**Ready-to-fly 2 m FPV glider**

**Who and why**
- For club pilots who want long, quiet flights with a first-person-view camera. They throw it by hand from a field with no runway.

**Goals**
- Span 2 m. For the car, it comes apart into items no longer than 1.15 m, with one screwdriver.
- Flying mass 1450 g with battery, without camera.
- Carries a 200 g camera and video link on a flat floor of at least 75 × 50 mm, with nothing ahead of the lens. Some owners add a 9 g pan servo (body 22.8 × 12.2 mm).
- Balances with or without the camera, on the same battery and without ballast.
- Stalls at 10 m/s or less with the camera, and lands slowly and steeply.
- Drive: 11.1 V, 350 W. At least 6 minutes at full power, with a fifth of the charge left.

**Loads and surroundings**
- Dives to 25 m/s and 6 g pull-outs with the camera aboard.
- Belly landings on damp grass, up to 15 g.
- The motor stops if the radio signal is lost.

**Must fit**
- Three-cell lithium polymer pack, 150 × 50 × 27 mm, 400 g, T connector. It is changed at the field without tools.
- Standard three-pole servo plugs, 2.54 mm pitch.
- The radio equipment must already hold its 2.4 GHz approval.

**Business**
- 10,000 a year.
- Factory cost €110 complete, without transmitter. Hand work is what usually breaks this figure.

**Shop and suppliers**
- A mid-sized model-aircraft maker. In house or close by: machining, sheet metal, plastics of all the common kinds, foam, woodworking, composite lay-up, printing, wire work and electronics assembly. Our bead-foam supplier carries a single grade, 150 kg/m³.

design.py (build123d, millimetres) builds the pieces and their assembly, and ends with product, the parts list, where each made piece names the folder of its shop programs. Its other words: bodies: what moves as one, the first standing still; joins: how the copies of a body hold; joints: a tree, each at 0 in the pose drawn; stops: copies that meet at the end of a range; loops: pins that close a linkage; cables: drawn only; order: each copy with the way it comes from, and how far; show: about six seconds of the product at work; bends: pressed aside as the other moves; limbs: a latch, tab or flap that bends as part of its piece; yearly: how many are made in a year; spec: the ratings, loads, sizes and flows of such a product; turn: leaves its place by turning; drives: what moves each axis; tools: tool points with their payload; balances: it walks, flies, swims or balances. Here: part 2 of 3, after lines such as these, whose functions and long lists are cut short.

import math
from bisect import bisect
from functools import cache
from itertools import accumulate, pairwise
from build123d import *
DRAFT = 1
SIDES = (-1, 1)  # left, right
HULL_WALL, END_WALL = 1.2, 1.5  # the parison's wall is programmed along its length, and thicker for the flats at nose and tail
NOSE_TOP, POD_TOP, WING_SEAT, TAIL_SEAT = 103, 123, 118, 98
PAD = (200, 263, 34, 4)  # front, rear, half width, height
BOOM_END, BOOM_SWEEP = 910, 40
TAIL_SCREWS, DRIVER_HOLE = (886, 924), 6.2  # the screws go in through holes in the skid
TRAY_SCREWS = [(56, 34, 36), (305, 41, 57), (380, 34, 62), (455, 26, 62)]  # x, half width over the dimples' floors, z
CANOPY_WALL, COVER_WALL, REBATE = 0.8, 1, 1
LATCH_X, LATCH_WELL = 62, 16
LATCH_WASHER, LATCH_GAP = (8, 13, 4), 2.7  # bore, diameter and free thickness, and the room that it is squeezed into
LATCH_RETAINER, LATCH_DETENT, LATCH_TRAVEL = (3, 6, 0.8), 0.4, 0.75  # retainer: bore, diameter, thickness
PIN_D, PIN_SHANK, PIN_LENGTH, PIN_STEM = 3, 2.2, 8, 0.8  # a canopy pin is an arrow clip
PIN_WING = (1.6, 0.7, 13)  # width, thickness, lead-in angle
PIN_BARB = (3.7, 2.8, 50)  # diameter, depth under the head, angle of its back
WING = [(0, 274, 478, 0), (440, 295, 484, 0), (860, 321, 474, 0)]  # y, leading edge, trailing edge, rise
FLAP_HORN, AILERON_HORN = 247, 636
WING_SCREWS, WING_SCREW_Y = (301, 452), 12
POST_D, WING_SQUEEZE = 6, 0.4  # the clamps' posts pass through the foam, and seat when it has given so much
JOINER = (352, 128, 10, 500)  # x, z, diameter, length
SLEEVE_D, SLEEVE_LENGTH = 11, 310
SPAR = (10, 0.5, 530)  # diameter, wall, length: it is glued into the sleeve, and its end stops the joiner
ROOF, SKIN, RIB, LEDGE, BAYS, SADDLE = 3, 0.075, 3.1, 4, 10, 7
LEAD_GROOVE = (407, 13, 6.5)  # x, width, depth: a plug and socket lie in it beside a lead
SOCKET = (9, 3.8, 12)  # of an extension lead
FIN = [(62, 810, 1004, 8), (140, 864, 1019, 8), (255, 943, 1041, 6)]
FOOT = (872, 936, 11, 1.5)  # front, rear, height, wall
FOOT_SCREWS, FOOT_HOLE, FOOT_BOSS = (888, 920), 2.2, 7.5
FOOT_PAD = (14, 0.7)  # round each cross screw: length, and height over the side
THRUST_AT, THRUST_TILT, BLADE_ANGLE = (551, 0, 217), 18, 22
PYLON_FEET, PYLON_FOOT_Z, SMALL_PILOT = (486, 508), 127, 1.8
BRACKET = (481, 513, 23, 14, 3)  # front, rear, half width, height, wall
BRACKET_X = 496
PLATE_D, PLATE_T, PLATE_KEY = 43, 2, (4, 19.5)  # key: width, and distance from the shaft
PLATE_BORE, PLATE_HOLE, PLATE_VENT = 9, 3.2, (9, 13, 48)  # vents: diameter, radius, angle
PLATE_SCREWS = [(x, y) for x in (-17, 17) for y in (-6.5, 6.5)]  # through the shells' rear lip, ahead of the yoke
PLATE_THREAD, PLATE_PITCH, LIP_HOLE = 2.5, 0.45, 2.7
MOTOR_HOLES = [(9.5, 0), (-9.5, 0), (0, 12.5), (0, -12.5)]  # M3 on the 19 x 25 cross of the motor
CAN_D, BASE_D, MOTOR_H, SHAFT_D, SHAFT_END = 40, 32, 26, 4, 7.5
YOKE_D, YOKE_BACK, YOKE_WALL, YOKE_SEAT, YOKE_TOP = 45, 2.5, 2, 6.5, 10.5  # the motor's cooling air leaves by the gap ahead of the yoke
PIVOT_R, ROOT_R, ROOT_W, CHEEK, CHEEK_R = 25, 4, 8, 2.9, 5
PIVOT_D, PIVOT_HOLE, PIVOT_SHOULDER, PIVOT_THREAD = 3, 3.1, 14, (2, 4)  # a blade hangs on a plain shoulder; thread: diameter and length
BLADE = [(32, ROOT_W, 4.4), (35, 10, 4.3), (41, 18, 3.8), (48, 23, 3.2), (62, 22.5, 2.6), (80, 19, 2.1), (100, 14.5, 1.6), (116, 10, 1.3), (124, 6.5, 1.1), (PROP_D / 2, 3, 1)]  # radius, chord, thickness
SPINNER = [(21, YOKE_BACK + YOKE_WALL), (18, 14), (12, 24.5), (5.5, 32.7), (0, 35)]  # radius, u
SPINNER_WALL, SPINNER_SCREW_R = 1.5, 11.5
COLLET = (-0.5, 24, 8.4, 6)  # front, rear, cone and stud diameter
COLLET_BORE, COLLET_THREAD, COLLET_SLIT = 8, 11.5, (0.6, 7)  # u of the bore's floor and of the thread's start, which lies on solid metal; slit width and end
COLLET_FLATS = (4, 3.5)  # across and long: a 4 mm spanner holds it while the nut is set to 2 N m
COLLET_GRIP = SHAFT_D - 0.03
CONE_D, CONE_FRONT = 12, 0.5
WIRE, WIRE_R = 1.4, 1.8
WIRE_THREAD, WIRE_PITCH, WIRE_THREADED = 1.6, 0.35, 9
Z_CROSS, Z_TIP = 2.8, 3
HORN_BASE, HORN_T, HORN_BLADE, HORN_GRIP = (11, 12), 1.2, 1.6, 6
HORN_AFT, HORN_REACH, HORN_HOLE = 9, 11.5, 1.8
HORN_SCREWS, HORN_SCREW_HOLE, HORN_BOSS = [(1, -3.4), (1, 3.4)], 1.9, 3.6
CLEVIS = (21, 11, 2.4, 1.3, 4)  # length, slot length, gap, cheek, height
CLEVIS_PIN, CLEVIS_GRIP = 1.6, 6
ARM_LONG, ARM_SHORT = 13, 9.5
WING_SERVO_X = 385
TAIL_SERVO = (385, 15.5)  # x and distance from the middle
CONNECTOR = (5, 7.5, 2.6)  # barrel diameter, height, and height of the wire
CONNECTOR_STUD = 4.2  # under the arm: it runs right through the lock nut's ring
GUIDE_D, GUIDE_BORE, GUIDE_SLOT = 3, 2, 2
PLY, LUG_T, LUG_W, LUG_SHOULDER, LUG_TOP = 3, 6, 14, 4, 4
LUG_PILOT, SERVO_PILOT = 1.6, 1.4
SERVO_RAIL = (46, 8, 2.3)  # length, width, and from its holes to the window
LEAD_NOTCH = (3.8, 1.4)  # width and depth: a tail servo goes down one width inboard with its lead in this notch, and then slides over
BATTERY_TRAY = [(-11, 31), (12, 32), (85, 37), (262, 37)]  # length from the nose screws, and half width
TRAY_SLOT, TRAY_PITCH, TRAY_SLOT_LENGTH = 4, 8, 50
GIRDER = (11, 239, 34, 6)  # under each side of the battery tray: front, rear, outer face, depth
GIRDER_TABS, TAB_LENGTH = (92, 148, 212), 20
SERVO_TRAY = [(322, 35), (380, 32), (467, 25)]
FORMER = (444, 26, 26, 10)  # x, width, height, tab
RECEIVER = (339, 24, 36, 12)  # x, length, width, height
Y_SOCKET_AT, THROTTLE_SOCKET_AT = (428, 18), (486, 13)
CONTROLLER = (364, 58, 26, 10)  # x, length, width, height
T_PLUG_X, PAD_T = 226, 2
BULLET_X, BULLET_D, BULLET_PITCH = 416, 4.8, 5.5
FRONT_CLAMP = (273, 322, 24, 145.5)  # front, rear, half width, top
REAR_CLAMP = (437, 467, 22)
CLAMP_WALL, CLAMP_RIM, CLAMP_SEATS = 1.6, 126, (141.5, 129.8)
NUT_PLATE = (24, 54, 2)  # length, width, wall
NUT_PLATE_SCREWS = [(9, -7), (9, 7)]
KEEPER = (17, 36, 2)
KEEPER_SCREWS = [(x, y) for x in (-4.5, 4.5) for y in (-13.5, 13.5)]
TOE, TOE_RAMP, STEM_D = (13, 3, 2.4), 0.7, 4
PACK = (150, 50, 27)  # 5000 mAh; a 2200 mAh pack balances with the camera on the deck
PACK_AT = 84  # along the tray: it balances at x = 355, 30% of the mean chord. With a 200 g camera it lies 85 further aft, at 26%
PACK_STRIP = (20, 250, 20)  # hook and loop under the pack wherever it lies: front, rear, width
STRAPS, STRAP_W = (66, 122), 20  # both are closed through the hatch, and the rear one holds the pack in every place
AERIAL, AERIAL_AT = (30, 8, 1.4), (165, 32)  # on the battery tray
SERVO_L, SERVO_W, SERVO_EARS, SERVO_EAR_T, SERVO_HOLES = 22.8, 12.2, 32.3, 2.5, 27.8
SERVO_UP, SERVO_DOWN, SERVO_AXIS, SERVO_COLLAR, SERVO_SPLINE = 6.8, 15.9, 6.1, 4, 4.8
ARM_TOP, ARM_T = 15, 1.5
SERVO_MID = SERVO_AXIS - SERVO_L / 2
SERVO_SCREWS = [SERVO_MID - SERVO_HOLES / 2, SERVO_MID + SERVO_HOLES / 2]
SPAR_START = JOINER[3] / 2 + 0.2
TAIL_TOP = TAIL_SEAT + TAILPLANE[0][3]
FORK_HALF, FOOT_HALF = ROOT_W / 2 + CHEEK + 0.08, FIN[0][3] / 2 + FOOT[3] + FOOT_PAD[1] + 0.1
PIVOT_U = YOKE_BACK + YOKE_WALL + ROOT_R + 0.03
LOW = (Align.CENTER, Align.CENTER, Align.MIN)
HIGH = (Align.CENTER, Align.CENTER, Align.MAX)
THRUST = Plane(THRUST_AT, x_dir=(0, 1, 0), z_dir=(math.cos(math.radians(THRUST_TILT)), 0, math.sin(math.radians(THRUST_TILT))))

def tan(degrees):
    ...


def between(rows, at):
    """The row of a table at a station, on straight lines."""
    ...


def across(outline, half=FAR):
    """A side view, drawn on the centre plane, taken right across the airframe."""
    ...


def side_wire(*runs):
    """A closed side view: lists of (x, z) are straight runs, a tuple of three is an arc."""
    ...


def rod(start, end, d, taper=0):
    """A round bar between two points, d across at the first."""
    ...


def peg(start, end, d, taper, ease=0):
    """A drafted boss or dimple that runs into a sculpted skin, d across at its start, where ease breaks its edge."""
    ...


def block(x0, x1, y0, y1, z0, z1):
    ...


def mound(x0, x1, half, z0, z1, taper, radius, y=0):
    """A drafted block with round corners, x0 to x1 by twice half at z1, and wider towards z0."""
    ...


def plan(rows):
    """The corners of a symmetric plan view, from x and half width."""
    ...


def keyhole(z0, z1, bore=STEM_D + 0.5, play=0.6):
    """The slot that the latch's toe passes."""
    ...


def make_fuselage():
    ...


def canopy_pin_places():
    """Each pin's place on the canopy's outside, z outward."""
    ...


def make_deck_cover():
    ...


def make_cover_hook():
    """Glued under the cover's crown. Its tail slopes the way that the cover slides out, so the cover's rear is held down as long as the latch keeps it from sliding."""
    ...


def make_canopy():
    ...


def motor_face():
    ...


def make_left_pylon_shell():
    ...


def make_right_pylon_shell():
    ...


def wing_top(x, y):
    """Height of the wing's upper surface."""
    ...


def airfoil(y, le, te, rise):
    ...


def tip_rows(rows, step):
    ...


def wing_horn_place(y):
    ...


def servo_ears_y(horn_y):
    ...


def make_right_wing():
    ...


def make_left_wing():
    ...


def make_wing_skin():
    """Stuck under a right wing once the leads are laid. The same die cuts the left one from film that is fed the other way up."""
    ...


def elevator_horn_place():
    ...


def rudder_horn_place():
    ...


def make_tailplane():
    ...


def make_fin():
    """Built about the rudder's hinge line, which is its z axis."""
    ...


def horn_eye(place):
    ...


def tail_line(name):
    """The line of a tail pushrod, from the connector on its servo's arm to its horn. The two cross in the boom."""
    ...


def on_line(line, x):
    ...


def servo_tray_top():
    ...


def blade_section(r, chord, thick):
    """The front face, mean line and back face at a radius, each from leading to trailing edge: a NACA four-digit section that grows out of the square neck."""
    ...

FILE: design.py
def blade_outline(row):
    front, _, back = blade_section(*row)
    faces = [Edge.make_spline(points, parameters=list(range(9))) for points in (front, back[::-1])]
    return Wire([faces[0], Edge.make_line(front[-1], back[-1]), faces[1], Edge.make_line(back[0], front[0])])


def blade_rows():
    return tip_rows(BLADE, 8)


def make_blade():
    """Its pivot is the y axis; x runs out to the tip and z aft."""
    neck, half = BLADE[0][0] - PIVOT_R, BLADE[0][2] / 2
    with BuildPart() as blade:
        with BuildSketch(Plane.XZ):
            with BuildLine():
                Polyline((0, -ROOT_R), (ROOT_R, -ROOT_R), (neck, -half), (neck, half), (2, ROOT_R), (-ROOT_R, ROOT_R), (-ROOT_R, 0))  # two flats stop it open and folded
                CenterArc((0, 0), ROOT_R, 180, 90)
            make_face()
        extrude(amount=ROOT_W / 2, both=True)
        add(Solid.make_loft([blade_outline(row) for row in blade_rows()]))
        add(rod((0, -ROOT_W, 0), (0, ROOT_W, 0), PIVOT_D + 0.2), mode=Mode.SUBTRACT)
    return blade.part


def spinner_body(inset=0):
    with BuildPart() as body:
        with BuildSketch(Plane.XZ):
            with BuildLine():
                points = [(max(r - inset * (1 + 0.01 * u), 0), u - inset * (r < 6) * (1 - r / 9)) for r, u in SPINNER]
                Spline(*points, tangents=((-0.06, 1), (-1, 0)))
                Polyline(points[-1], (0, points[0][1] - inset), (points[0][0], points[0][1] - inset))
                if inset:
                    Line((points[0][0], points[0][1] - inset), points[0])
            make_face()
        revolve(axis=Axis.Z)
    return body.part


def spinner_bores(grow=0):
    return [peg((0, side * SPINNER_SCREW_R, YOKE_TOP + SPINNER_WALL - grow), (0, side * SPINNER_SCREW_R, 40), 4.5 + 2 * grow, 2 * DRAFT) for side in SIDES]


def spinner_notches():
    """The yoke's forks come out here."""
    return [mound(side * (PIVOT_R - 3) - 7, side * (PIVOT_R - 3) + 7, FORK_HALF + 0.4, 0, PIVOT_U + CHEEK_R + 0.5, 3, 1) for side in SIDES]


def make_spinner():
    with BuildPart() as spinner:
        add(spinner_body())
        add(spinner_body(SPINNER_WALL), mode=Mode.SUBTRACT)
        add([peg((0, side * SPINNER_SCREW_R, YOKE_TOP), (0, side * SPINNER_SCREW_R, 40), 7, 2 * DRAFT) & spinner_body(SPINNER_WALL / 2) for side in SIDES])
        add(spinner_bores(), mode=Mode.SUBTRACT)
        with Locations(*[(0, side * SPINNER_SCREW_R, YOKE_TOP) for side in SIDES]):
            Cylinder(1.2, 6, mode=Mode.SUBTRACT)
        add(spinner_notches(), mode=Mode.SUBTRACT)
    return spinner.part


def pivot_holes():
    """Mouth and direction. They are drilled, since a core pin would leave a weld line where the blade pulls."""
    return [((side * PIVOT_R, FORK_HALF, PIVOT_U), (0, -1, 0)) for side in SIDES]


def yoke_moulding():
    """Backplate of the spinner, with a fork for each blade; z is the shaft. The cheeks run in to the hub and carry a blade's pull of 420 N."""
    floor, hub = YOKE_BACK + YOKE_WALL, CONE_D / 2 + 1
    with BuildPart() as yoke:
        with BuildSketch(Plane.XY.offset(YOKE_BACK)):
            Circle(YOKE_D / 2)
            RectangleRounded(2 * (PIVOT_R + CHEEK_R + 0.4), ROOT_W + 0.2 + 2 * CHEEK, 0.5)
        extrude(amount=YOKE_WALL)
        add(rod((0, 0, floor), (0, 0, YOKE_TOP), CONE_D + 5, DRAFT))
        add([rod((0, side * SPINNER_SCREW_R, floor), (0, side * SPINNER_SCREW_R, YOKE_TOP), 4.8, DRAFT) for side in SIDES])
        for side in SIDES:
            crown = tuple((side * (PIVOT_R + CHEEK_R * math.cos(math.radians(a))), PIVOT_U + CHEEK_R * math.sin(math.radians(a))) for a in (100, 50, 2))
            cheek = side_wire([(side * (hub - 3), floor - 1), (side * (hub - 3), YOKE_TOP - 0.3), (side * (hub + 1), YOKE_TOP - 0.3)], crown, [(side * (PIVOT_R + CHEEK_R + 0.15), floor - 1)])
            for y in SIDES:
                mid = y * (ROOT_W / 2 + 0.1 + CHEEK / 2)
                add(across(cheek) & mound(-40, 40, CHEEK / 2 - 0.11, floor, floor + 10, 0.6, 0.2, mid))
        add(rod((0, 0, YOKE_BACK), (0, 0, YOKE_SEAT), CONE_D + 0.6, DRAFT), mode=Mode.SUBTRACT)
        Cylinder(COLLET[3] / 2 + 0.05, 2 * YOKE_TOP, mode=Mode.SUBTRACT)
        with Locations(*[(side * (PIVOT_R - 0.8), 0, floor) for side in SIDES]):
            Cylinder(1.8, 0.6, mode=Mode.SUBTRACT)  # clears the gate mark on the folded blade
        add([rod((0, side * SPINNER_SCREW_R, YOKE_TOP), (0, side * SPINNER_SCREW_R, YOKE_BACK), SMALL_PILOT) for side in SIDES], mode=Mode.SUBTRACT)
    return yoke.part


def make_yoke():
    with BuildPart() as yoke:
        add(yoke_moulding())
        add([rod(Vector(at) - Vector(way), Vector(at) + Vector(way) * (2 * FORK_HALF + 1), PIVOT_HOLE) for at, way in pivot_holes()], mode=Mode.SUBTRACT)
    return yoke.part


def collet_radius(u):
    front, _, cone, stud = COLLET
    return cone / 2 - (cone - stud) / 2 * (u - front) / (YOKE_SEAT - 1 - front)


def make_collet():
    front, rear, cone, stud = COLLET
    with BuildPart() as collet:
        with BuildSketch(Plane.XZ):
            Polygon((0, front), (cone / 2, front), (stud / 2, YOKE_SEAT - 1), (stud / 2, rear - 0.6), (stud / 2 - 0.6, rear), (0, rear), align=None)
        revolve(axis=Axis.Z)
        add(rod((0, 0, front), (0, 0, COLLET_BORE), COLLET_GRIP), mode=Mode.SUBTRACT)  # its jaws spring open over the motor's 4 mm shaft
        add(block(-cone, cone, -COLLET_SLIT[0] / 2, COLLET_SLIT[0] / 2, front, COLLET_SLIT[1]), mode=Mode.SUBTRACT)
        across_flats, long = COLLET_FLATS
        with Locations(*[(side * (across_flats + stud) / 2, 0, rear) for side in SIDES]):
            Box(stud, cone, long, align=HIGH, mode=Mode.SUBTRACT)
    return collet.part


def make_drive_cone():
    """The nut draws the collet into this ring, and so shuts it on the shaft."""
    bore = COLLET[3] / 2 + 0.1
    with BuildPart() as cone:
        with BuildSketch(Plane.XZ):
            Polygon((collet_radius(CONE_FRONT), CONE_FRONT), (CONE_D / 2 - 0.4, CONE_FRONT), (CONE_D / 2, CONE_FRONT + 0.4), (CONE_D / 2, YOKE_SEAT), (bore, YOKE_SEAT), (bore, cone_throat()), align=None)
        revolve(axis=Axis.Z)
    return cone.part


def cone_throat():
    """Where the drive cone's taper ends in its plain bore."""
    front, _, cone, stud = COLLET
    return YOKE_SEAT - 1 - 0.2 * (YOKE_SEAT - 1 - front) / (cone - stud)


def plate_vents():
    _, radius, angle = PLATE_VENT
    return [(i * radius * math.cos(math.radians(angle)), k * radius * math.sin(math.radians(angle))) for i in SIDES for k in SIDES]


def make_motor_plate():
    with BuildPart() as plate:
        with BuildSketch():
            Circle(PLATE_D / 2)
            with Locations(*[(side * (PLATE_KEY[1] + 3), 0) for side in SIDES]):
                RectangleRounded(6, PLATE_KEY[0], 1, mode=Mode.SUBTRACT)
            Circle(PLATE_BORE / 2, mode=Mode.SUBTRACT)
            with Locations(*MOTOR_HOLES):
                Circle(PLATE_HOLE / 2, mode=Mode.SUBTRACT)
            with Locations(*plate_vents()):
                Circle(PLATE_VENT[0] / 2, mode=Mode.SUBTRACT)
            with Locations(*PLATE_SCREWS):
                Circle(PLATE_THREAD / 2, mode=Mode.SUBTRACT)
        extrude(amount=PLATE_T)
    return plate.part


def make_pylon_bracket():
    front, rear, half, height, wall = BRACKET
    top, screws = WING_SEAT + height, PYLON_FOOT_Z - WING_SEAT
    lean = (height - screws) * tan(0.6)
    with BuildPart() as bracket:
        add(mound(front, rear, half - lean, WING_SEAT, top, 0.6, 1.5))
        room = mound(front - 5, rear - wall, half - wall, top + 1, WING_SEAT + wall, DRAFT, 1)
        pillars = [mound(x - 2.4, x + 2.4, 2.5, WING_SEAT, top + 2, DRAFT, 0.8, side * (half - 1.4)) for x in PYLON_FEET for side in SIDES]
        add(room - pillars, mode=Mode.SUBTRACT)
        with Locations((BRACKET_X, 0, WING_SEAT + wall)):
            Hole(4.5, wall)
            with Locations(*[(0, side * WING_SCREW_Y) for side in SIDES]):
                Hole(1.7, wall)
        add([rod((x, side * 25, PYLON_FOOT_Z), (x, side * 17, PYLON_FOOT_Z), SMALL_PILOT) for x in PYLON_FEET for side in SIDES], mode=Mode.SUBTRACT)
    return bracket.part


def make_nut_plate():
    """Lies under the fuselage's top skin, with two brass inserts and a hole for leads."""
    length, width, wall = NUT_PLATE
    with BuildPart() as plate:
        with BuildSketch():
            RectangleRounded(length, width, 4)
        extrude(amount=-wall)
        add([rod((0, side * WING_SCREW_Y, -wall), (0, side * WING_SCREW_Y, -wall - 4), 8, DRAFT) for side in SIDES])
        add([rod((x, y, -wall), (x, y, -wall - 4), 4.4, DRAFT) for x, y in NUT_PLATE_SCREWS])
        Hole(4.5, wall)
        with Locations(*[(0, side * WING_SCREW_Y) for side in SIDES]):
            Hole(1.7, wall)
        add([rod((0, side * WING_SCREW_Y, -wall), (0, side * WING_SCREW_Y, -wall - 4), 4) for side in SIDES], mode=Mode.SUBTRACT)  # M3 heat-set inserts
        with Locations(*NUT_PLATE_SCREWS):
            Hole(0.8, wall + 4)
    return plate.part


def make_keeper():
    """The latch's toe turns on its underside between the two faces of one stop, and clicks into a notch when shut."""
    length, width, wall = KEEPER
    with BuildPart() as keeper:
        with BuildSketch():
            RectangleRounded(length, width, 4)
        extrude(amount=-wall)
        add([rod((x, y, -wall), (x, y, -wall - 2.5), 4.2, DRAFT) for x, y in KEEPER_SCREWS])
        add(block(TOE[1] / 2 + 0.4, TOE[1] / 2 + 4, -6.5, -TOE[1] / 2 - 0.02, -wall - 2.2, -wall))
        with BuildSketch(Plane.YZ):
            ridge, floor = TOE[1] / 2 - TOE_RAMP + 0.05, LATCH_DETENT - wall
            Polygon((-ridge - LATCH_DETENT, -wall), (ridge + LATCH_DETENT, -wall), (ridge, floor), (-ridge, floor), align=None)
        extrude(amount=TOE[0] / 2 + 0.7, both=True, mode=Mode.SUBTRACT)
        add(Pos(-LATCH_X, 0, 0) * keyhole(-wall, 0), mode=Mode.SUBTRACT)
        with Locations(*KEEPER_SCREWS):
            Hole(0.8, wall + 2.5)
    return keeper.part


def make_latch():
    """Quarter-turn key; z = 0 is the top of its toe, which lies along x when shut. Its disc squeezes a sponge washer by a third."""
    bore, d, thick = LATCH_WASHER
    length, width, height = TOE
    cover = END_WALL + KEEPER[2] - LATCH_DETENT
    disc, shoulder, groove = cover + COVER_WALL + LATCH_GAP, cover + COVER_WALL + LATCH_TRAVEL, cover - LATCH_RETAINER[2] - 0.15
    with BuildPart() as latch:
        with BuildSketch(Plane.XZ):
            Polygon((0, -height), (STEM_D / 2 - 0.5, -height), (STEM_D / 2, 0.5 - height),
                    (STEM_D / 2, groove), (LATCH_RETAINER[0] / 2, groove), (LATCH_RETAINER[0] / 2, cover - 0.05), (STEM_D / 2, cover - 0.05),
                    (STEM_D / 2, shoulder), (bore / 2 + 0.15, shoulder), (bore / 2 + 0.15, disc), (d / 2, disc + 0.03), (d / 2, disc + 1.2), (0, disc + 1.6), align=None)
        revolve(axis=Axis.Z)
        with BuildSketch(Plane.YZ):  # the toe's top edges are ramps that draw the key down
            Polygon((-width / 2, -height), (width / 2, -height), (width / 2, -TOE_RAMP), (width / 2 - TOE_RAMP, 0), (TOE_RAMP - width / 2, 0), (-width / 2, -TOE_RAMP), align=None)
        extrude(amount=length / 2, both=True)
        with BuildSketch(Plane.XZ) as grip:
            with Locations((0, disc + 1)):
                Rectangle(12, 8, align=(Align.CENTER, Align.MIN))
            fillet(grip.vertices().group_by(Axis.Y)[-1], 4)
        extrude(amount=1.1, both=True)
    return latch.part


def wing_middle(lift=0):
    """The two wing roots as one body, as the clamps squeeze them."""
    return Solid.make_loft([airfoil(side * 40, *between(WING, abs(side) * 40)[1:3], lift - WING_SQUEEZE) for side in (-1, 0, 1)], ruled=True)


def clamp_posts(x, top, foot):
    """They key the two panels together, and the screws are tightened on them, not on the foam."""
    return [rod((x, side * WING_SCREW_Y, foot), (x, side * WING_SCREW_Y, top), POST_D - 0.4, -0.6) for side in SIDES]


def clamp_holes(x, top, foot, grow=0):
    return [rod((x, side * WING_SCREW_Y, foot), (x, side * WING_SCREW_Y, top), 3.3 + 2 * grow, -0.6) for side in SIDES]


def hood(inset):
    front, rear, half, top = FRONT_CLAMP
    low = WING_SEAT + 6
    def arch(x_top, x_low, drop):
        points = [Vector(x_low + (x_top - x_low) * up, (half - inset) * math.copysign((1 - up**3.6) ** (1 / 3.6), math.cos(turn)), low - inset + (top - drop - low) * up) for turn in (math.pi * k / 12 for k in range(13)) for up in [min(math.sin(turn), 1) if 0 < turn < math.pi else 0]]
        return Wire([Edge.make_spline(points, parameters=list(range(13))), Edge.make_line(points[-1], points[0])])
    return Solid.make_loft([arch(front - inset, front - 0.5 - inset, inset * 0), arch(rear - inset, rear + 5 - inset, 0.5)], ruled=True)


def clamp_bores(grow=0):
    return [peg((WING_SCREWS[0], side * WING_SCREW_Y, CLAMP_SEATS[0] - grow), (WING_SCREWS[0], side * WING_SCREW_Y, 150), 6.2 + 2 * grow, DRAFT) for side in SIDES]


def make_front_clamp():
    """Hood over the wing's nose: it ties the two panels together and spreads the screws' load."""
    x = WING_SCREWS[0]
    with BuildPart() as clamp:
        add(hood(0))
        add(hood(CLAMP_WALL) - [peg((x, side * WING_SCREW_Y, 130), (x, side * WING_SCREW_Y, 150), 9, DRAFT) for side in SIDES], mode=Mode.SUBTRACT)
        add(wing_middle(), mode=Mode.SUBTRACT)
        add(block(0, 400, -40, 40, 100, CLAMP_RIM), mode=Mode.SUBTRACT)
        add(clamp_posts(x, CLAMP_SEATS[0] - 1, WING_SEAT))
        add(clamp_bores(), mode=Mode.SUBTRACT)
        add(clamp_holes(x, CLAMP_SEATS[0] + 1, WING_SEAT), mode=Mode.SUBTRACT)
    return clamp.part


def make_rear_clamp():
    front, rear, half = REAR_CLAMP
    x, low = WING_SCREWS[1], WING_SEAT + 3
    with BuildPart() as clamp:
        add(mound(front, rear, half, low, low + 14, DRAFT, 5) & wing_middle(CLAMP_WALL))
        add([peg((x, side * WING_SCREW_Y, CLAMP_SEATS[1]), (x, side * WING_SCREW_Y, low), 7, 3) for side in SIDES])
        add(wing_middle(), mode=Mode.SUBTRACT)
        add(clamp_posts(x, CLAMP_SEATS[1] - 1, WING_SEAT - HULL_WALL))  # through the bay, onto the nut plate
        add(clamp_holes(x, CLAMP_SEATS[1] + 1, WING_SEAT - HULL_WALL), mode=Mode.SUBTRACT)
    return clamp.part


def make_fin_foot():
    front, rear, height, wall = FOOT
    inside = FIN[0][3] / 2 + 0.02
    with BuildPart() as foot:
        add(mound(front, rear, inside + wall, TAIL_TOP - wall, TAIL_TOP + height, 0.6, 0.5))
        add([mound(x - FOOT_PAD[0] / 2, x + FOOT_PAD[0] / 2, inside + wall + FOOT_PAD[1], TAIL_TOP - wall, TAIL_TOP + height, 0.6, 0.5) for x in FOOT_SCREWS])
        add(mound(front - 5, rear + 5, inside, TAIL_TOP + height + 1, TAIL_TOP, 0.6, 1), mode=Mode.SUBTRACT)
        add([rod((x, 0, TAIL_TOP - wall), (x, 0, TAIL_SEAT), FOOT_BOSS, DRAFT) for x in TAIL_SCREWS])
        add([rod((x, 0, TAIL_SEAT), (x, 0, TAIL_SEAT + 4), 4) for x in TAIL_SCREWS], mode=Mode.SUBTRACT)  # M3 heat-set inserts
        add([rod((x, 0, TAIL_SEAT + 4), (x, 0, TAIL_TOP), 3.5, DRAFT) for x in TAIL_SCREWS], mode=Mode.SUBTRACT)
        add([rod((x, -10, TAIL_TOP + height / 2), (x, 10, TAIL_TOP + height / 2), FOOT_HOLE) for x in FOOT_SCREWS], mode=Mode.SUBTRACT)
    return foot.part


def make_horn():
    """Its base lies on z = 0, and its eye leans forward to the hinge line."""
    (length, width), eye = HORN_BASE, (-HORN_AFT, HORN_REACH)
    with BuildPart() as horn:
        with BuildSketch(Plane.XZ):
            with Locations((0, HORN_T / 2)):
                Rectangle(length, HORN_T)
        extrude(amount=width / 2, both=True, taper=0.6)
        with BuildSketch(Plane.XZ):
            Polygon((1 - length / 2, HORN_T / 2), (length / 2 - 1, HORN_T / 2), (length / 2 - 1, HORN_T + 0.5), (eye[0] + 1.4, eye[1] + 1.7), (eye[0] - 1.9, eye[1] - 1.1), align=None)
            with Locations(eye):
                Circle(2.3)
                Circle(HORN_HOLE / 2, mode=Mode.SUBTRACT)
        extrude(amount=HORN_BLADE / 2, both=True)
        with Locations(*[(x, y, 2 * HORN_T) for x, y in HORN_SCREWS]):
            Hole(HORN_SCREW_HOLE / 2, 3 * HORN_T)
    return horn.part


def make_backplate():
    """Lies on the other side of the foam; its bosses take the horn's screws, and meet the horn when the foam has given 0.5."""
    with BuildPart() as plate:
        with BuildSketch():
            RectangleRounded(*HORN_BASE, 1.5)
        extrude(amount=-HORN_T)
        add([rod((x, y, 0), (x, y, HORN_GRIP - 0.5), HORN_BOSS, 0.6) for x, y in HORN_SCREWS])
        with Locations(*HORN_SCREWS):
            Cylinder(0.675, 2 * HORN_GRIP, mode=Mode.SUBTRACT)
    return plate.part


def wing_line(y):
    """The line of a wing pushrod, from under its servo's arm to its horn, and its length."""
    start = Vector(WING_SERVO_X, y, WING_SEAT + SERVO_W / 2 - ARM_LONG)
    way = horn_eye(wing_horn_place(y)) - start
    return Axis(start, way), way.length


def rod_end(reach):
    """Where a rod ends inside its clevis."""
    return reach - CLEVIS[0] + CLEVIS_GRIP


def make_wing_pushrod():
    end, cross = rod_end(wing_line(0)[1]), 2 * WIRE_R + Z_CROSS
    with BuildPart() as pushrod:
        with BuildLine() as path:
            FilletPolyline((end, 0), (0, 0), (0, cross), (-WIRE_R - Z_TIP, cross), radius=WIRE_R)
        with BuildSketch(Plane.YZ.offset(end)):
            Circle(WIRE / 2)
        sweep(path=path.line)
        add(rod((end - WIRE_THREADED, 0, 0), (end, 0, 0), WIRE_THREAD))
    return pushrod.part


def tail_reach(name):
    place = elevator_horn_place() if name == "elevator" else rudder_horn_place()
    return (horn_eye(place) - tail_line(name).position).length


def tail_rod_length():
    return math.ceil(rod_end(max(tail_reach(name) for name in ("elevator", "rudder")))) + 6


def make_tail_pushrod():
    """x = 0 is its threaded end."""
    with BuildPart() as pushrod:
        add(rod((-tail_rod_length(), 0, 0), (0, 0, 0), WIRE))
        add(rod((-WIRE_THREADED, 0, 0), (0, 0, 0), WIRE_THREAD))
    return pushrod.part


def battery_tray_place():
    """On the line of the two front pairs of tray screws."""
    (x0, _, z0), (x1, _, z1) = TRAY_SCREWS[:2]
    return Plane((x0, 0, z0), x_dir=(x1 - x0, 0, z1 - z0), z_dir=(z0 - z1, 0, x1 - x0)).location


def tray_lugs():
    """For the battery tray and the servo tray: where each pair of lugs stands along it, and their outer half width."""
    first, second, *rear = TRAY_SCREWS
    front = [(0, first[1] - HULL_WALL), (math.dist(first[::2], second[::2]), second[1] - HULL_WALL)]
    return front, [(x, floor - HULL_WALL) for x, floor, _ in rear]


def tray_blank(rows, lugs):
    with BuildSketch() as blank:
        Polygon(*plan(rows), align=None)
        fillet(blank.vertices().group_by(Axis.X)[0] + blank.vertices().group_by(Axis.X)[-1], 2)
        with Locations(*[(x, side * face) for x, face in lugs for side in SIDES]):
            Rectangle(LUG_W + 0.2, 2 * LUG_T, mode=Mode.SUBTRACT)
    return blank.sketch


def make_battery_tray():
    with BuildPart() as tray:
        with BuildSketch():
            add(tray_blank(BATTERY_TRAY, tray_lugs()[0]))
            with Locations((9, 0)):
                RectangleRounded(20, 28, 3, mode=Mode.SUBTRACT)
            with Locations(*[(28 + k * TRAY_PITCH, 0) for k in range(2)]):
                SlotOverall(32, TRAY_SLOT, rotation=90, mode=Mode.SUBTRACT)
            with Locations(*[(x + k * TRAY_PITCH, 0) for x, count in ((48, 5), (104, 2), (208, 4)) for k in range(count)]):
                SlotOverall(TRAY_SLOT_LENGTH, TRAY_SLOT, rotation=90, mode=Mode.SUBTRACT)
            with Locations((92, 0)):
                RectangleRounded(11, TRAY_SLOT_LENGTH, 2, mode=Mode.SUBTRACT)
            with Locations((139, 0), (181, 0)):
                RectangleRounded(34, TRAY_SLOT_LENGTH, 4, mode=Mode.SUBTRACT)
            with Locations(*[(x, side * (GIRDER[2] - LUG_T / 2)) for x in GIRDER_TABS for side in SIDES]):
                Rectangle(TAB_LENGTH + 0.2, LUG_T + 0.2, mode=Mode.SUBTRACT)
            with Locations(*[(x, side * (GIRDER[2] + 5)) for x in STRAPS for side in SIDES]):
                Rectangle(STRAP_W + 1, 10, mode=Mode.SUBTRACT)  # the straps lie in these notches
        extrude(amount=PLY)
    return tray.part


def make_tray_girder():
    """Glued on edge under the battery tray, with its tabs in the tray's slots."""
    front, rear, _, depth = GIRDER
    with BuildPart() as girder:
        with BuildSketch():
            Polygon((front, 0), (front, -depth / 2), (front + 12, -depth), (rear - 12, -depth), (rear, -depth / 2), (rear, 0), align=None)
            with Locations(*[(x, PLY / 2) for x in GIRDER_TABS]):
                Rectangle(TAB_LENGTH, PLY)
        extrude(amount=LUG_T)
    return girder.part


def make_servo_tray():
    (x, y), (shift, notch) = TAIL_SERVO, LEAD_NOTCH
    with BuildPart() as tray:
        with BuildSketch():
            add(tray_blank(SERVO_TRAY, tray_lugs()[1]))
            with Locations(*[(x + SERVO_MID, side * (y - shift / 2)) for side in SIDES]):
                Rectangle(SERVO_L + 0.4, SERVO_W + 0.4 + shift, mode=Mode.SUBTRACT)  # window for a 9 g servo
            with Locations(*[(x + SERVO_AXIS + 0.2, side * (y - shift)) for side in SIDES]):
                Rectangle(2 * notch, shift, mode=Mode.SUBTRACT)
            with Locations(*[(x + dx, side * y) for side in SIDES for dx in SERVO_SCREWS]):
                Circle(SERVO_PILOT / 2, mode=Mode.SUBTRACT)
            with Locations((x + 23, 0)):
                SlotOverall(42, 9, rotation=90, mode=Mode.SUBTRACT)  # the servos' leads come up here
            with Locations((Y_SOCKET_AT[0], 0)):
                RectangleRounded(18, 22, 4, mode=Mode.SUBTRACT)
            with Locations((FORMER[0], 0)):
                Rectangle(PLY + 0.1, FORMER[3] + 0.1, mode=Mode.SUBTRACT)
        extrude(amount=PLY)
    return tray.part


def make_servo_rail():
    """Glued under the servo tray at each end of the windows, so that the servos' screws have 9 mm of wood. Its holes lie on the y axis."""
    (length, width, edge), (shift, notch) = SERVO_RAIL, LEAD_NOTCH
    with BuildPart() as rail:
        with BuildSketch():
            with Locations((width / 2 - edge, 0)):
                RectangleRounded(width, length, 1)
            with Locations(*[(-edge, side * (TAIL_SERVO[1] - shift)) for side in SIDES]):
                Rectangle(2 * notch, shift, mode=Mode.SUBTRACT)
            with Locations(*[(0, side * TAIL_SERVO[1]) for side in SIDES]):
                Circle(SERVO_PILOT / 2, mode=Mode.SUBTRACT)
        extrude(amount=LUG_T)
    return rail.part


def make_tray_lug():
    """Glued into a tray on the bench. The screw goes into its middle; the tray lies on its shoulders."""
    half = LUG_W / 2
    with BuildPart() as lug:
        with BuildSketch():
            Polygon((-half - 2, -LUG_SHOULDER - 4), (half + 2, -LUG_SHOULDER - 4), (half + 2, -LUG_SHOULDER), (half, -LUG_SHOULDER), (half, LUG_TOP), (-half, LUG_TOP), (-half, -LUG_SHOULDER), (-half - 2, -LUG_SHOULDER), align=None)
            Circle(LUG_PILOT / 2, mode=Mode.SUBTRACT)
        extrude(amount=LUG_T)
    return lug.part


def former_holes():
    return [(p.Y, p.Z - servo_tray_top()) for p in (on_line(tail_line(name), FORMER[0]) for name in ("elevator", "rudder"))]

def make_former():
    """Stands in the servo tray and holds the guide tubes' front ends."""
    _, width, height, tab = FORMER
    with BuildPart() as former:
        with BuildSketch() as outline:
            Polygon((-tab / 2, -PLY), (tab / 2, -PLY), (tab / 2, 0), (width / 2, 0), (width / 2, height), (-width / 2, height), (-width / 2, 0), (-tab / 2, 0), align=None)
            fillet(outline.vertices().group_by(Axis.Y)[-1], 6)
            with Locations(*[(y + math.copysign(GUIDE_SLOT / 2, y), z) for y, z in former_holes()]):  # slotted towards the servos, whose arms swing the wires that way
                SlotCenterToCenter(GUIDE_SLOT, GUIDE_D + 0.14, mode=Mode.SUBTRACT)
        extrude(amount=PLY)
    return former.part


# Bought parts


def tube(d, bore, length):
    with BuildPart() as part:
        with BuildSketch():
            Circle(d / 2)
            Circle(bore / 2, mode=Mode.SUBTRACT)
        extrude(amount=length)
    return part.part


def make_joiner():
    return tube(JOINER[2], JOINER[2] - 2, JOINER[3])


def make_joiner_sleeve():
    return tube(SLEEVE_D, JOINER[2] + 0.1, SLEEVE_LENGTH)


def make_spar():
    d, wall, length = SPAR
    return tube(d, d - 2 * wall, length)


def guide_length():
    return BOOM_END - FORMER[0] + 6


def make_guide_tube():
    return tube(GUIDE_D, GUIDE_BORE, guide_length())


def screw(d, length, head, height, point=0, sunk=False):
    """Cross-recessed screw; z = 0 is the face that bears, or the top of a countersunk head."""
    tip = [(0.1 * d, -length), (d / 2, point - length)] if point else [(0.38 * d, -length), (d / 2, 0.12 * d - length)]
    top = [(d / 2, -height), (head / 2, 0), (0, 0)] if sunk else [(d / 2, 0), (head / 2, 0), (head / 2, 0.45 * height), (0.32 * head, height), (0, height)]
    with BuildPart() as part:
        with BuildSketch(Plane.XZ):
            Polygon((0, -length), *tip, *top, align=None)
        revolve(axis=Axis.Z)
        with Locations((0, 0, 0 if sunk else height)):
            Box(0.45 * head, 0.11 * head, 0.6 * height, align=HIGH, mode=Mode.SUBTRACT)
            Box(0.11 * head, 0.45 * head, 0.6 * height, align=HIGH, mode=Mode.SUBTRACT)
    return part.part


def tapping(d, length):
    return screw(d, length, 1.9 * d, 0.83 * d, 0.8 * d)


def pan_screw(d, length):
    return screw(d, length, *{2: (4, 1.6), 2.5: (5, 2.1), 3: (5.6, 2.4)}[d])


def button_screw(d, length, head, height, key):
    with BuildPart() as part:
        with BuildSketch(Plane.XZ):
            Polygon((0, -length), (0.38 * d, -length), (d / 2, 0.12 * d - length), (d / 2, 0), (head / 2, 0), (head / 2, 0.18 * height), (0.4 * head, 0.67 * height), (0.2 * head, height), (0, height), align=None)
        revolve(axis=Axis.Z)
        with BuildSketch(Plane.XY.offset(height)):
            RegularPolygon(key / 2, 6, major_radius=False)
        extrude(amount=-0.6 * height, mode=Mode.SUBTRACT)
    return part.part


def make_pivot_screw():
    """Shoulder screw: its nut seats on the shoulder, and so cannot pinch the fork."""
    d, long = PIVOT_THREAD
    tip = -PIVOT_SHOULDER - long
    with BuildPart() as part:
        with BuildSketch(Plane.XZ):
            Polygon((0, tip), (0.38 * d, tip), (d / 2, tip + 0.12 * d), (d / 2, -PIVOT_SHOULDER), (PIVOT_D / 2, -PIVOT_SHOULDER), (PIVOT_D / 2, 0), (2.5, 0), (2.5, 1.75), (2.25, 2), (0, 2), align=None)
        revolve(axis=Axis.Z)
        with BuildSketch(Plane.XY.offset(2)):
            RegularPolygon(1, 6, major_radius=False)
        extrude(amount=-1.2, mode=Mode.SUBTRACT)
    return part.part


def make_grub_screw():
    with BuildPart() as part:
        with BuildSketch(Plane.XZ):
            Polygon((0, -3), (1.15, -3), (1.5, -2.64), (1.5, 0), (0, 0), align=None)
        revolve(axis=Axis.Z)
        with BuildSketch():
            RegularPolygon(0.75, 6, major_radius=False)
        extrude(amount=-1.2, mode=Mode.SUBTRACT)
    return part.part


def nut(d, flats, height, collar=0):
    with BuildPart() as part:
        with BuildSketch():
            RegularPolygon(flats / 2, 6, major_radius=False)
        extrude(amount=height)
        if collar:
            Cylinder(0.45 * flats, height + collar, align=LOW)
        Cylinder(d / 2, 4 * height, mode=Mode.SUBTRACT)
    return part.part


def make_insert():
    with BuildPart() as part:
        Cylinder(2, 4, align=HIGH)
        Cylinder(1.5, 4, align=HIGH, mode=Mode.SUBTRACT)
    return part.part


def make_clevis():
    """Snap clevis: the pin on one cheek, which is the y axis, clicks into the other. Opened with a fingernail, it screws along the rod at -x to set its length."""
    length, slot, gap, cheek, height = CLEVIS
    face = gap / 2 + cheek
    with BuildPart() as clevis:
        with BuildSketch(Plane.XZ):
            with Locations((-slot / 2, 0)):
                SlotCenterToCenter(slot, height)
        extrude(amount=face, both=True)
        add(rod((-length, 0, 0), (-slot, 0, 0), height - 0.2))
        add(block(1 - slot, height, -gap / 2, gap / 2, -height, height), mode=Mode.SUBTRACT)
        add(rod((0, 0, 0), (0, face, 0), CLEVIS_PIN + 0.1), mode=Mode.SUBTRACT)
        add([rod((0, -face, 0), (0, face + 0.1, 0), CLEVIS_PIN), rod((0, face + 0.05, 0), (0, face + 0.7, 0), CLEVIS_PIN + 0.3, 30)])
        add(rod((-length, 0, 0), (2 - slot, 0, 0), WIRE_THREAD), mode=Mode.SUBTRACT)
    return clevis.part


def make_latch_washer():
    """Drawn free, and so into the key's disc and the cover, which squeeze it."""
    bore, d, thick = LATCH_WASHER
    return tube(d, bore, thick)


def make_latch_retainer():
    """Lies in the key's groove under the cover, and keeps the key in the cover when it is open."""
    bore, d, thick = LATCH_RETAINER
    return tube(d, bore, thick)


def make_canopy_pin():
    """Its head is glued to the canopy. Two wings spring out behind the hull's wall; a firm pull folds them again."""
    (width, thick, lead_in), (barb, depth, back) = PIN_WING, PIN_BARB
    r, crest = PIN_D / 2 - 0.02, barb / 2
    flank = lambda at: crest - (at - depth) * tan(lead_in)
    end, root = depth - (crest - r) / tan(back), depth + (crest - thick - PIN_STEM / 2) / tan(lead_in)  # of a wing
    with BuildPart() as pin:
        with BuildSketch(Plane.XZ):
            Polygon((0, -PIN_LENGTH), (flank(PIN_LENGTH), -PIN_LENGTH), (crest, -depth), (r, -end), (r, 0), (r + 0.5, 0), (r + 0.2, 0.3), (0, 0.4), align=None)
        revolve(axis=Axis.Z)
        with BuildSketch(Plane.XZ):
            Polygon((PIN_STEM / 2, -PIN_SHANK), (PIN_STEM / 2, -root), (flank(end) - thick, -end), (barb, -end), (barb, -PIN_SHANK), align=None)
            mirror(about=Plane.YZ)
        extrude(amount=barb, both=True, mode=Mode.SUBTRACT)
        with Locations(*[(0, side * (width + barb) / 2, -PIN_SHANK) for side in SIDES]):
            Box(2 * barb, barb, PIN_LENGTH, align=HIGH, mode=Mode.SUBTRACT)
    return pin.part


def make_connector():
    """Swivel connector: its stud turns in the servo's arm, and a grub screw clamps the wire."""
    d, height, wire = CONNECTOR
    with BuildPart() as barrel:
        with Locations((0, 0, 0.05)):
            Cylinder(d / 2, height, align=LOW)
            Cylinder(1, ARM_T + CONNECTOR_STUD + 0.05, align=HIGH)
        add(rod((-d, 0, wire + 0.06), (d, 0, wire + 0.06), WIRE + 0.2), mode=Mode.SUBTRACT)
        add(rod((0, 0, wire), (0, 0, height + 1), 3), mode=Mode.SUBTRACT)
    return barrel.part


def make_servo_case():
    """The ears' underside is z = 0 and the output's axis is z."""
    with BuildPart() as case:
        with Locations((SERVO_MID, 0, -SERVO_DOWN)):
            Box(SERVO_L, SERVO_W, SERVO_UP + SERVO_DOWN, align=LOW)
        fillet(case.edges().filter_by(Axis.Z), 0.6)
        with BuildSketch():
            with Locations((SERVO_MID, 0)):
                RectangleRounded(SERVO_EARS, SERVO_W, 1)
            with Locations(*[(x, 0) for x in SERVO_SCREWS]):
                Circle(1.05, mode=Mode.SUBTRACT)
        extrude(amount=SERVO_EAR_T)
        with BuildSketch(Plane.XY.offset(SERVO_UP)):
            Circle(5.8)
            with Locations((-6.6, 0)):
                Circle(2.8)
        extrude(amount=SERVO_COLLAR)
        with Locations((0, 0, SERVO_UP + SERVO_COLLAR)):
            Hole(SERVO_SPLINE / 2 + 0.05, 4)
    return case.part


def make_servo_output():
    """Spline, arm and arm screw; the arm points along y."""
    collar = SERVO_UP + SERVO_COLLAR
    with BuildPart() as output:
        add([rod((0, 0, collar - 3.9), (0, 0, ARM_TOP), SERVO_SPLINE), rod((0, 0, collar + 0.3), (0, 0, ARM_TOP), 7), rod((0, 0, ARM_TOP), (0, 0, ARM_TOP + 1), 3.6)])
        with BuildSketch(Plane.XY.offset(ARM_TOP - ARM_T)):
            Polygon((-3, 0), (3, 0), (2.1, ARM_LONG), (-2.1, ARM_LONG), align=None)
            with Locations((0, ARM_LONG)):
                Circle(2.1)
            with Locations((0, ARM_SHORT)):
                Circle(1.05, mode=Mode.SUBTRACT)
        extrude(amount=ARM_T)
        with BuildSketch(Plane.YZ):  # the wire's hole is eased at both mouths
            Polygon(*[(ARM_LONG + r, ARM_TOP - depth) for r, depth in ((0, 0), (1.1, 0), (0.78, 0.5), (0.78, ARM_T - 0.5), (1.1, ARM_T), (0, ARM_T))], align=None)
        revolve(axis=Axis((0, ARM_LONG, 0), (0, 0, 1)), mode=Mode.SUBTRACT)
    return output.part


def make_motor_base():
    """Its mounting face is z = 0; the bearing tube reaches forward into the can."""
    with BuildPart() as base:
        with BuildSketch():
            Circle(BASE_D / 2)
            with PolarLocations(BASE_D / 2 - 1.5, 4, 45):
                Circle(5.5, mode=Mode.SUBTRACT)
            with Locations(*MOTOR_HOLES):
                Circle(1.5, mode=Mode.SUBTRACT)
        extrude(amount=-4)
        Cylinder(5.8, MOTOR_H - 3, align=HIGH)
        Cylinder(3.6, MOTOR_H, align=HIGH, mode=Mode.SUBTRACT)
        with Locations((0, 0, 0), (0, 0, 7 - MOTOR_H)):
            Cylinder(4.5, 4, align=HIGH, mode=Mode.SUBTRACT)  # seats of two 684 bearings
    return base.part


def make_motor_stator():
    with BuildPart() as stator:
        with BuildSketch(Plane.XY.offset(-5)):
            Circle(8)
            with PolarLocations(11, 12):
                RectangleRounded(7.5, 4, 1)
            Circle(5.8, mode=Mode.SUBTRACT)
        extrude(amount=8.5 - MOTOR_H)
        with BuildSketch(Plane.XY.offset(-7)):
            Circle(16.5)
            Circle(14.5, mode=Mode.SUBTRACT)
            with PolarLocations(15.5, 12, 15):
                Rectangle(4, 1.6, mode=Mode.SUBTRACT)
        extrude(amount=12.5 - MOTOR_H)
    return stator.part


def make_motor_bearing():
    return tube(9, SHAFT_D + 0.04, 4)


def make_motor_bell():
    with BuildPart() as bell:
        with BuildSketch(Plane.XY.offset(-4.6)):
            Circle(CAN_D / 2)
            Circle(CAN_D / 2 - 1.3, mode=Mode.SUBTRACT)
            with PolarLocations(CAN_D / 2 - 2.1, 14):
                Rectangle(2, 6)  # magnets
        extrude(amount=6.2 - MOTOR_H)
        with BuildSketch(Plane.XY.offset(-MOTOR_H)):
            Circle(CAN_D / 2)
            with PolarLocations(11.5, 6):
                Circle(3.8, mode=Mode.SUBTRACT)
        extrude(amount=1.6)
        add([rod((0, 0, -MOTOR_H), (0, 0, SHAFT_END - motor_face()), SHAFT_D), rod((0, 0, -MOTOR_H), (0, 0, 2.95 - MOTOR_H), 5.6), rod((0, 0, 0.05), (0, 0, 0.6), 6)])  # shaft, hub and circlip
    return bell.part


def rounded_box(length, width, height, radius, z=0):
    """A box on z whose long edges are round."""
    box = block(-length / 2, length / 2, -width / 2, width / 2, z, z + height)
    return box.fillet(radius, box.edges().filter_by(Axis.X))


def make_controller_sleeve():
    _, length, width, height = CONTROLLER
    with BuildPart() as sleeve:
        add(rounded_box(length, width, height, 2.5))
        add(rounded_box(length, width - 1, height - 1, 2, 0.5), mode=Mode.SUBTRACT)
    return sleeve.part


def make_controller_board():
    """Board, two capacitors, regulator choke underneath, and on top the heat plate over six transistors.
    Ram air from the pylon's vent passes over the plate, and leaves through the hatch and the open tail."""
    _, length, width, height = CONTROLLER
    with BuildPart() as board:
        add(block(13 - length / 2, length / 2 - 1, 0.6 - width / 2, width / 2 - 0.6, 5, 6.5))
        add([block(x - 3, x + 3, y - 2.5, y + 2.5, 6.5, 8) for x in (-4, 6, 16) for y in (-5, 5)])
        add(block(-10, 22, -10, 10, 8, height - 0.5))
        add([block(-12, -3, -9, 0, 0.5, 5), block(6, 13, -3.5, 3.5, 3.8, 5)])
        add([rod((-length / 2 - 1, y, height / 2), (13.5 - length / 2, y, height / 2), 8) for y in (-4.3, 4.3)])
    return board.part


def make_pad():
    with BuildPart() as pad:
        Box(24, 20, PAD_T, align=LOW)
    return pad.part


def receiver_sockets():
    """Flaps, rudder, throttle, a spare, elevator and ailerons."""
    return [(6, (k - 2.5) * 2.8, 5) for k in range(6)]


def make_receiver_case():
    _, length, width, height = RECEIVER
    with BuildPart() as case:
        Box(length, width, height, align=LOW)
        fillet(case.edges().filter_by(Axis.Z), 2)
        add(block(1 - length / 2, length / 2 - 1, 1 - width / 2, width / 2 - 1, 1, height - 1), mode=Mode.SUBTRACT)
        add(block(1.8, 10.2, -8.6, 8.6, height - 2, height), mode=Mode.SUBTRACT)
    return case.part


def make_receiver_board():
    _, length, width, _ = RECEIVER
    with BuildPart() as board:
        add(block(1 - length / 2, length / 2 - 1, 1 - width / 2, width / 2 - 1, 1, 2.5))
        add([block(2.2, 9.8, -8.4, 8.4, 2.5, 5), block(-9, -1, -13, 1, 2.5, 4.5), block(-7, -2, 6, 11, 2.5, 3.5)])
        with Locations(*receiver_sockets()):
            with GridLocations(2.54, 1, 3, 1):
                Cylinder(0.35, 5.5, align=LOW)
    return board.part


def make_aerial():
    with BuildPart() as aerial:
        Box(*AERIAL, align=LOW)
    return aerial.part


def make_servo_plug():
    """Three poles at 2.54, keyed by two bevels."""
    with BuildPart() as plug:
        with BuildSketch():
            Polygon((-3.9, -1.3), (3.9, -1.3), (3.9, 0.7), (3.3, 1.3), (-3.3, 1.3), (-3.9, 0.7), align=None)
        extrude(amount=14)
        with GridLocations(2.54, 1, 3, 1):
            Cylinder(0.35, 6.5, align=LOW, mode=Mode.SUBTRACT)
    return plug.part


def make_y_socket():
    """Twin socket of a Y-lead, for the two wings' plugs."""
    with BuildPart() as socket:
        Box(10, 8, 12, align=LOW)
        add(block(-4, 4, -2.8, 2.8, 4, 12), mode=Mode.SUBTRACT)
        with Locations((0, 0, 4)):
            with GridLocations(2.54, 2.8, 3, 2):
                Cylinder(0.35, 5.5, align=LOW)
    return socket.part


def make_extension_socket():
    length, width, height = SOCKET
    with BuildPart() as socket:
        Box(length, width, height, align=LOW)
        add(block(-4, 4, -1.4, 1.4, 4, height), mode=Mode.SUBTRACT)
        with Locations((0, 0, 4)):
            with GridLocations(2.54, 1, 3, 1):
                Cylinder(0.35, 5.5, align=LOW)
    return socket.part


def t_blades(x0, x1):
    return [block(x0, x1, -3.8, -2.9, 2, 6), block(x0, x1, 0.5, 4.5, 3.55, 4.45)]


def make_t_plug():
    with BuildPart() as plug:
        add([block(0, 8, -6.5, 6.5, 0, 8), *t_blades(-8, 11)])
    return plug.part


def make_t_socket():
    with BuildPart() as socket:
        add([block(-15, 0, -6.5, 6.5, 0, 8), *t_blades(-18, -14)])
        add(t_blades(-9, 0), mode=Mode.SUBTRACT)
    return socket.part


def make_bullet():
    """A mated pair of 3.5 mm bullets in heat-shrink."""
    with BuildPart() as pair:
        add(rod((-9, 0, 0), (9, 0, 0), BULLET_D))
    return pair.part


def make_pack():
    with BuildPart() as pack:
        add(rounded_box(*PACK, 2))
    return pack.part


def make_strap():
    """Round the pack, the tray and its girders; z = 0 is the tray's top."""
    edge, bottom, width, height = GIRDER[2], -PLY - GIRDER[3], PACK[1], PACK[2] + PAD_T
    with BuildPart() as strap:
        with BuildSketch(Plane.YZ):
            inside = Polygon((-edge, bottom), (edge, bottom), (edge, 0), (width / 2 - 0.9, height), (0.9 - width / 2, height), (-edge, 0), align=None)
            offset(amount=1.2)
            add(inside, mode=Mode.SUBTRACT)
        extrude(amount=STRAP_W / 2, both=True)
    return strap.part


def make_pack_strip():
    front, rear, width = PACK_STRIP
    with BuildPart() as strip:
        with Locations(((front + rear) / 2, 0)):
            Box(rear - front, width, PAD_T, align=LOW)
    return strip.part


# Places. The six linkages are numbered: left flap, left aileron, right flap, right aileron, elevator, rudder.


def facing(at, z, x=None):
    return Plane(Vector(at), x_dir=x, z_dir=z).location


def along(line, at, y):
    """At a point, with x along a line and y as near to the given way as that allows."""
    return facing(at, line.direction.cross(Vector(y)), line.direction)


def on_wing(x, y=0):
    """On the wing's upper surface, and tangent to it."""
    slope = (wing_top(x + 5, y) - wing_top(x - 5, y)) / 10
    return facing((x, y, wing_top(x, y)), (-slope, 0, 1), (1, 0, slope))


def spot(place, x=0, y=0, z=0):
    return list((place * Pos(x, y, z)).position)


def way(place, x=0, y=0, z=0):
    return list((place * Pos(x, y, z)).position - place.position)


WING_LINKS = [(side, y) for side in SIDES for y in (FLAP_HORN, AILERON_HORN)]
TAIL_LINKS = {"elevator": 1, "rudder": -1}
SURFACES = ["left flap", "left aileron", "right flap", "right aileron", *TAIL_LINKS]
LINES = [wing_line(side * y)[0] for side, y in WING_LINKS] + [tail_line(name) for name in TAIL_LINKS]
HORNS = [wing_horn_place(side * y) for side, y in WING_LINKS] + [elevator_horn_place(), rudder_horn_place()]
CLEVISES = [along(line, horn_eye(horn), way(horn, y=1)) for line, horn in zip(LINES, HORNS)]
WING_RODS = [along(line, line.position, (0, side, 0)) for line, (side, _) in zip(LINES, WING_LINKS)]
SERVOS = [facing((WING_SERVO_X, side * servo_ears_y(y), WING_SEAT + SERVO_W / 2), (0, -side, 0), (1, 0, 0)) for side, y in WING_LINKS]
SERVOS += [Pos(TAIL_SERVO[0], side * TAIL_SERVO[1], servo_tray_top()) for side in TAIL_LINKS.values()]
ARMS = [servo * Rot(0, 0, 180 * (servo.position.Y > 0)) for servo in SERVOS]
CONNECTORS = [facing(line.position - (0, 0, CONNECTOR[2]), (0, 0, 1), (line.direction.X, line.direction.Y, 0)) for line in LINES[4:]]
TRAY = battery_tray_place()
LUGS = [frame * facing((x, side * face + LUG_T * (side < 0), 0), (0, -1, 0), (1, 0, 0)) for frame, pairs in zip((TRAY, Pos(0, 0, TRAY_SCREWS[2][2])), tray_lugs()) for x, face in pairs for side in SIDES]
TRAY_TOP = TRAY * Pos(0, 0, PLY - LUG_SHOULDER)
PACK_PLACE = TRAY_TOP * Pos(PACK_AT, 0, PAD_T)
AERIAL_PLACE = TRAY_TOP * Pos(*AERIAL_AT)
RAILS = [Pos(TAIL_SERVO[0] + x, 0, servo_tray_top() - PLY - LUG_T) * Rot(0, 0, 180 * (x < 0)) for x in SERVO_SCREWS]
NUT_PLATES = [Pos(x, 0, WING_SEAT - HULL_WALL) for x in (*WING_SCREWS, BRACKET_X)]
MOTOR = THRUST.location * Pos(0, 0, motor_face())
HUB = THRUST.location * Rot(0, 0, 90 + BLADE_ANGLE)
PIVOTS = [HUB * Rot(0, 0, turn) * Pos(PIVOT_R, 0, PIVOT_U) for turn in (0, 180)]
RADIO = Pos(RECEIVER[0], 0, servo_tray_top() + PAD_T)
ESC = on_wing(CONTROLLER[0]) * Pos(0, 0, PAD_T)
BULLETS = [on_wing(BULLET_X) * Pos(0, k * BULLET_PITCH, BULLET_D / 2) for k in (-1, 0, 1)]
T_PLUG = Pos(T_PLUG_X, 0, POD_TOP + PAD[3])
Y_SOCKETS = [Pos(Y_SOCKET_AT[0], side * Y_SOCKET_AT[1], servo_tray_top()) for side in SIDES]  # flaps, ailerons
WING_PLUGS = [socket * Pos(0, side * 1.4, 4) for side in SIDES for socket in Y_SOCKETS]
RADIO_PLUGS = [RADIO * Pos(*socket) for socket in receiver_sockets() if socket != receiver_sockets()[3]]  # flaps, rudder, throttle, elevator, ailerons
EXTENSIONS = [facing((LEAD_GROOVE[0] - 1.5, side * (servo_ears_y(y) - 14), WING_SEAT + LEAD_GROOVE[2] - SOCKET[1] / 2), (0, side, 0), (1, 0, 0)) for side, y in WING_LINKS]
EXTENSIONS += [Pos(*THROTTLE_SOCKET_AT, WING_SEAT + BRACKET[4])]
EXTENSION_PLUGS = [socket * Pos(0, 0, 4) for socket in EXTENSIONS]  # of the four wing servos and of the controller

if __name__ == "__main__":
    fuselage, deck_cover, canopy, canopy_pin = make_fuselage(), make_deck_cover(), make_canopy(), make_canopy_pin()
    cover_hook, keeper, latch, latch_washer, latch_retainer = make_cover_hook(), make_keeper(), make_latch(), make_latch_washer(), make_latch_retainer()
    battery_tray, servo_tray, servo_rail, tray_lug, former = make_battery_tray(), make_servo_tray(), make_servo_rail(), make_tray_lug(), make_former()
    left_wing, right_wing, wing_skin = make_left_wing(), make_right_wing(), make_wing_skin()
    joiner, joiner_sleeve, spar = make_joiner(), make_joiner_sleeve(), make_spar()
    front_clamp, rear_clamp, nut_plate, insert = make_front_clamp(), make_rear_clamp(), make_nut_plate(), make_insert()
    tailplane, fin, fin_foot = make_tailplane(), make_fin(), make_fin_foot()
    left_pylon_shell, right_pylon_shell, pylon_bracket = make_left_pylon_shell(), make_right_pylon_shell(), make_pylon_bracket()
    motor_plate, motor_base, motor_stator, motor_bearing, motor_bell = make_motor_plate(), make_motor_base(), make_motor_stator(), make_motor_bearing(), make_motor_bell()
    collet, drive_cone, yoke, blade, spinner = make_collet(), make_drive_cone(), make_yoke(), make_blade(), make_spinner()
    servo_case, servo_output, connector = make_servo_case(), make_servo_output(), make_connector()
    wing_pushrod, tail_pushrod, guide_tube = make_wing_pushrod(), make_tail_pushrod(), make_guide_tube()
    horn, backplate, clevis = make_horn(), make_backplate(), make_clevis()
    controller_sleeve, controller_board, receiver_case, receiver_board = make_controller_sleeve(), make_controller_board(), make_receiver_case(), make_receiver_board()
    pad, servo_plug, y_socket, t_plug, t_socket, bullet = make_pad(), make_servo_plug(), make_y_socket(), make_t_plug(), make_t_socket(), make_bullet()
    pack, strap, pack_strip, tray_girder, aerial, extension_socket = make_pack(), make_strap(), make_pack_strip(), make_tray_girder(), make_aerial(), make_extension_socket()
    horn_screw, keeper_screw, servo_screw, tapping_screw, shell_screw = tapping(1.7, 8), tapping(2, 6), tapping(2, 10), tapping(2.2, 6.5), tapping(2.9, 9.5)
    sunk_screw, grub_screw = screw(2, 8, 4, 1, 2.4, sunk=True), make_grub_screw()
    motor_screw, plate_screw = button_screw(3, 6, 5.7, 1.65, 2), button_screw(PLATE_THREAD, 5, 4.7, 1.5, 1.5)
    foot_screw, pivot_screw, bracket_screw = pan_screw(2, 16), make_pivot_screw(), pan_screw(3, 12)
    rear_wing_screw, front_wing_screw, tail_screw = pan_screw(3, 20), pan_screw(3, 30), pan_screw(3, 8)
    small_nut, propeller_nut = nut(2, 4, 1.6, 0.6), nut(6, 10, 5.2, 1.8)
    propeller_washer = tube(12, 6.4, 1.6)

    assembly = Compound(children=[
        Location() * fuselage,  # Fuselage-1
        Location() * deck_cover,  # Deck cover-1
        Location() * cover_hook,  # Cover hook-1
        Location() * canopy,  # Canopy-1
        *[place * canopy_pin for place in canopy_pin_places()],  # Canopy pin
        Pos(LATCH_X, 0, NOSE_TOP - END_WALL) * keeper,  # Keeper-1
        Pos(LATCH_X, 0, NOSE_TOP - END_WALL - KEEPER[2] + LATCH_DETENT) * latch,  # Latch-1
        Pos(LATCH_X, 0, NOSE_TOP + COVER_WALL + (LATCH_GAP - LATCH_WASHER[2]) / 3) * latch_washer,  # Latch washer-1
        Pos(LATCH_X, 0, NOSE_TOP - LATCH_RETAINER[2] - 0.1) * latch_retainer,  # Latch retainer-1
        TRAY * Pos(0, 0, -LUG_SHOULDER) * battery_tray,  # Battery tray-1
        *[TRAY * facing((0, side * GIRDER[2] + LUG_T * (side < 0), -LUG_SHOULDER), (0, -1, 0), (1, 0, 0)) * tray_girder for side in SIDES],  # Tray girder
        Pos(0, 0, servo_tray_top() - PLY) * servo_tray,  # Servo tray-1
        *[place * servo_rail for place in RAILS],  # Servo rail
        *[place * tray_lug for place in LUGS],  # Tray lug
        *[facing((x, side * floor, z), (0, side, 0)) * tapping_screw for x, floor, z in TRAY_SCREWS for side in SIDES],  # Tray screw
        facing((FORMER[0] - PLY / 2, 0, servo_tray_top()), (1, 0, 0), (0, 1, 0)) * former,  # Former-1
        *[Pos(LATCH_X + x, y, NOSE_TOP) * keeper_screw for x, y in KEEPER_SCREWS],  # Keeper screw
        *[place * nut_plate for place in NUT_PLATES],  # Nut plate
        *[place * Pos(x, y, HULL_WALL) * sunk_screw for place in NUT_PLATES for x, y in NUT_PLATE_SCREWS],  # Nut plate screw
        *[place * Pos(0, side * WING_SCREW_Y, -NUT_PLATE[2]) * insert for place in NUT_PLATES for side in SIDES],  # Nut plate insert
        Location() * left_wing,  # Left wing-1
        Location() * right_wing,  # Right wing-1
        facing((JOINER[0], -JOINER[3] / 2, JOINER[1]), (0, 1, 0)) * joiner,  # Joiner-1
        *[facing((JOINER[0], side * 0.05, JOINER[1]), (0, side, 0)) * joiner_sleeve for side in SIDES],  # Joiner sleeve
        *[facing((0, 0, WING_SEAT + SKIN * (side < 0)), (0, 0, side), (1, 0, 0)) * wing_skin for side in SIDES],  # Wing skin
        *[facing((JOINER[0], side * SPAR_START, JOINER[1]), (0, side, 0)) * spar for side in SIDES],  # Spar
        Location() * front_clamp,  # Front clamp-1
        Location() * rear_clamp,  # Rear clamp-1
        *[Pos(WING_SCREWS[0], side * WING_SCREW_Y, CLAMP_SEATS[0]) * front_wing_screw for side in SIDES],  # Front wing screw
        *[Pos(WING_SCREWS[1], side * WING_SCREW_Y, CLAMP_SEATS[1]) * rear_wing_screw for side in SIDES],  # Rear wing screw
        Location() * tailplane,  # Tailplane-1
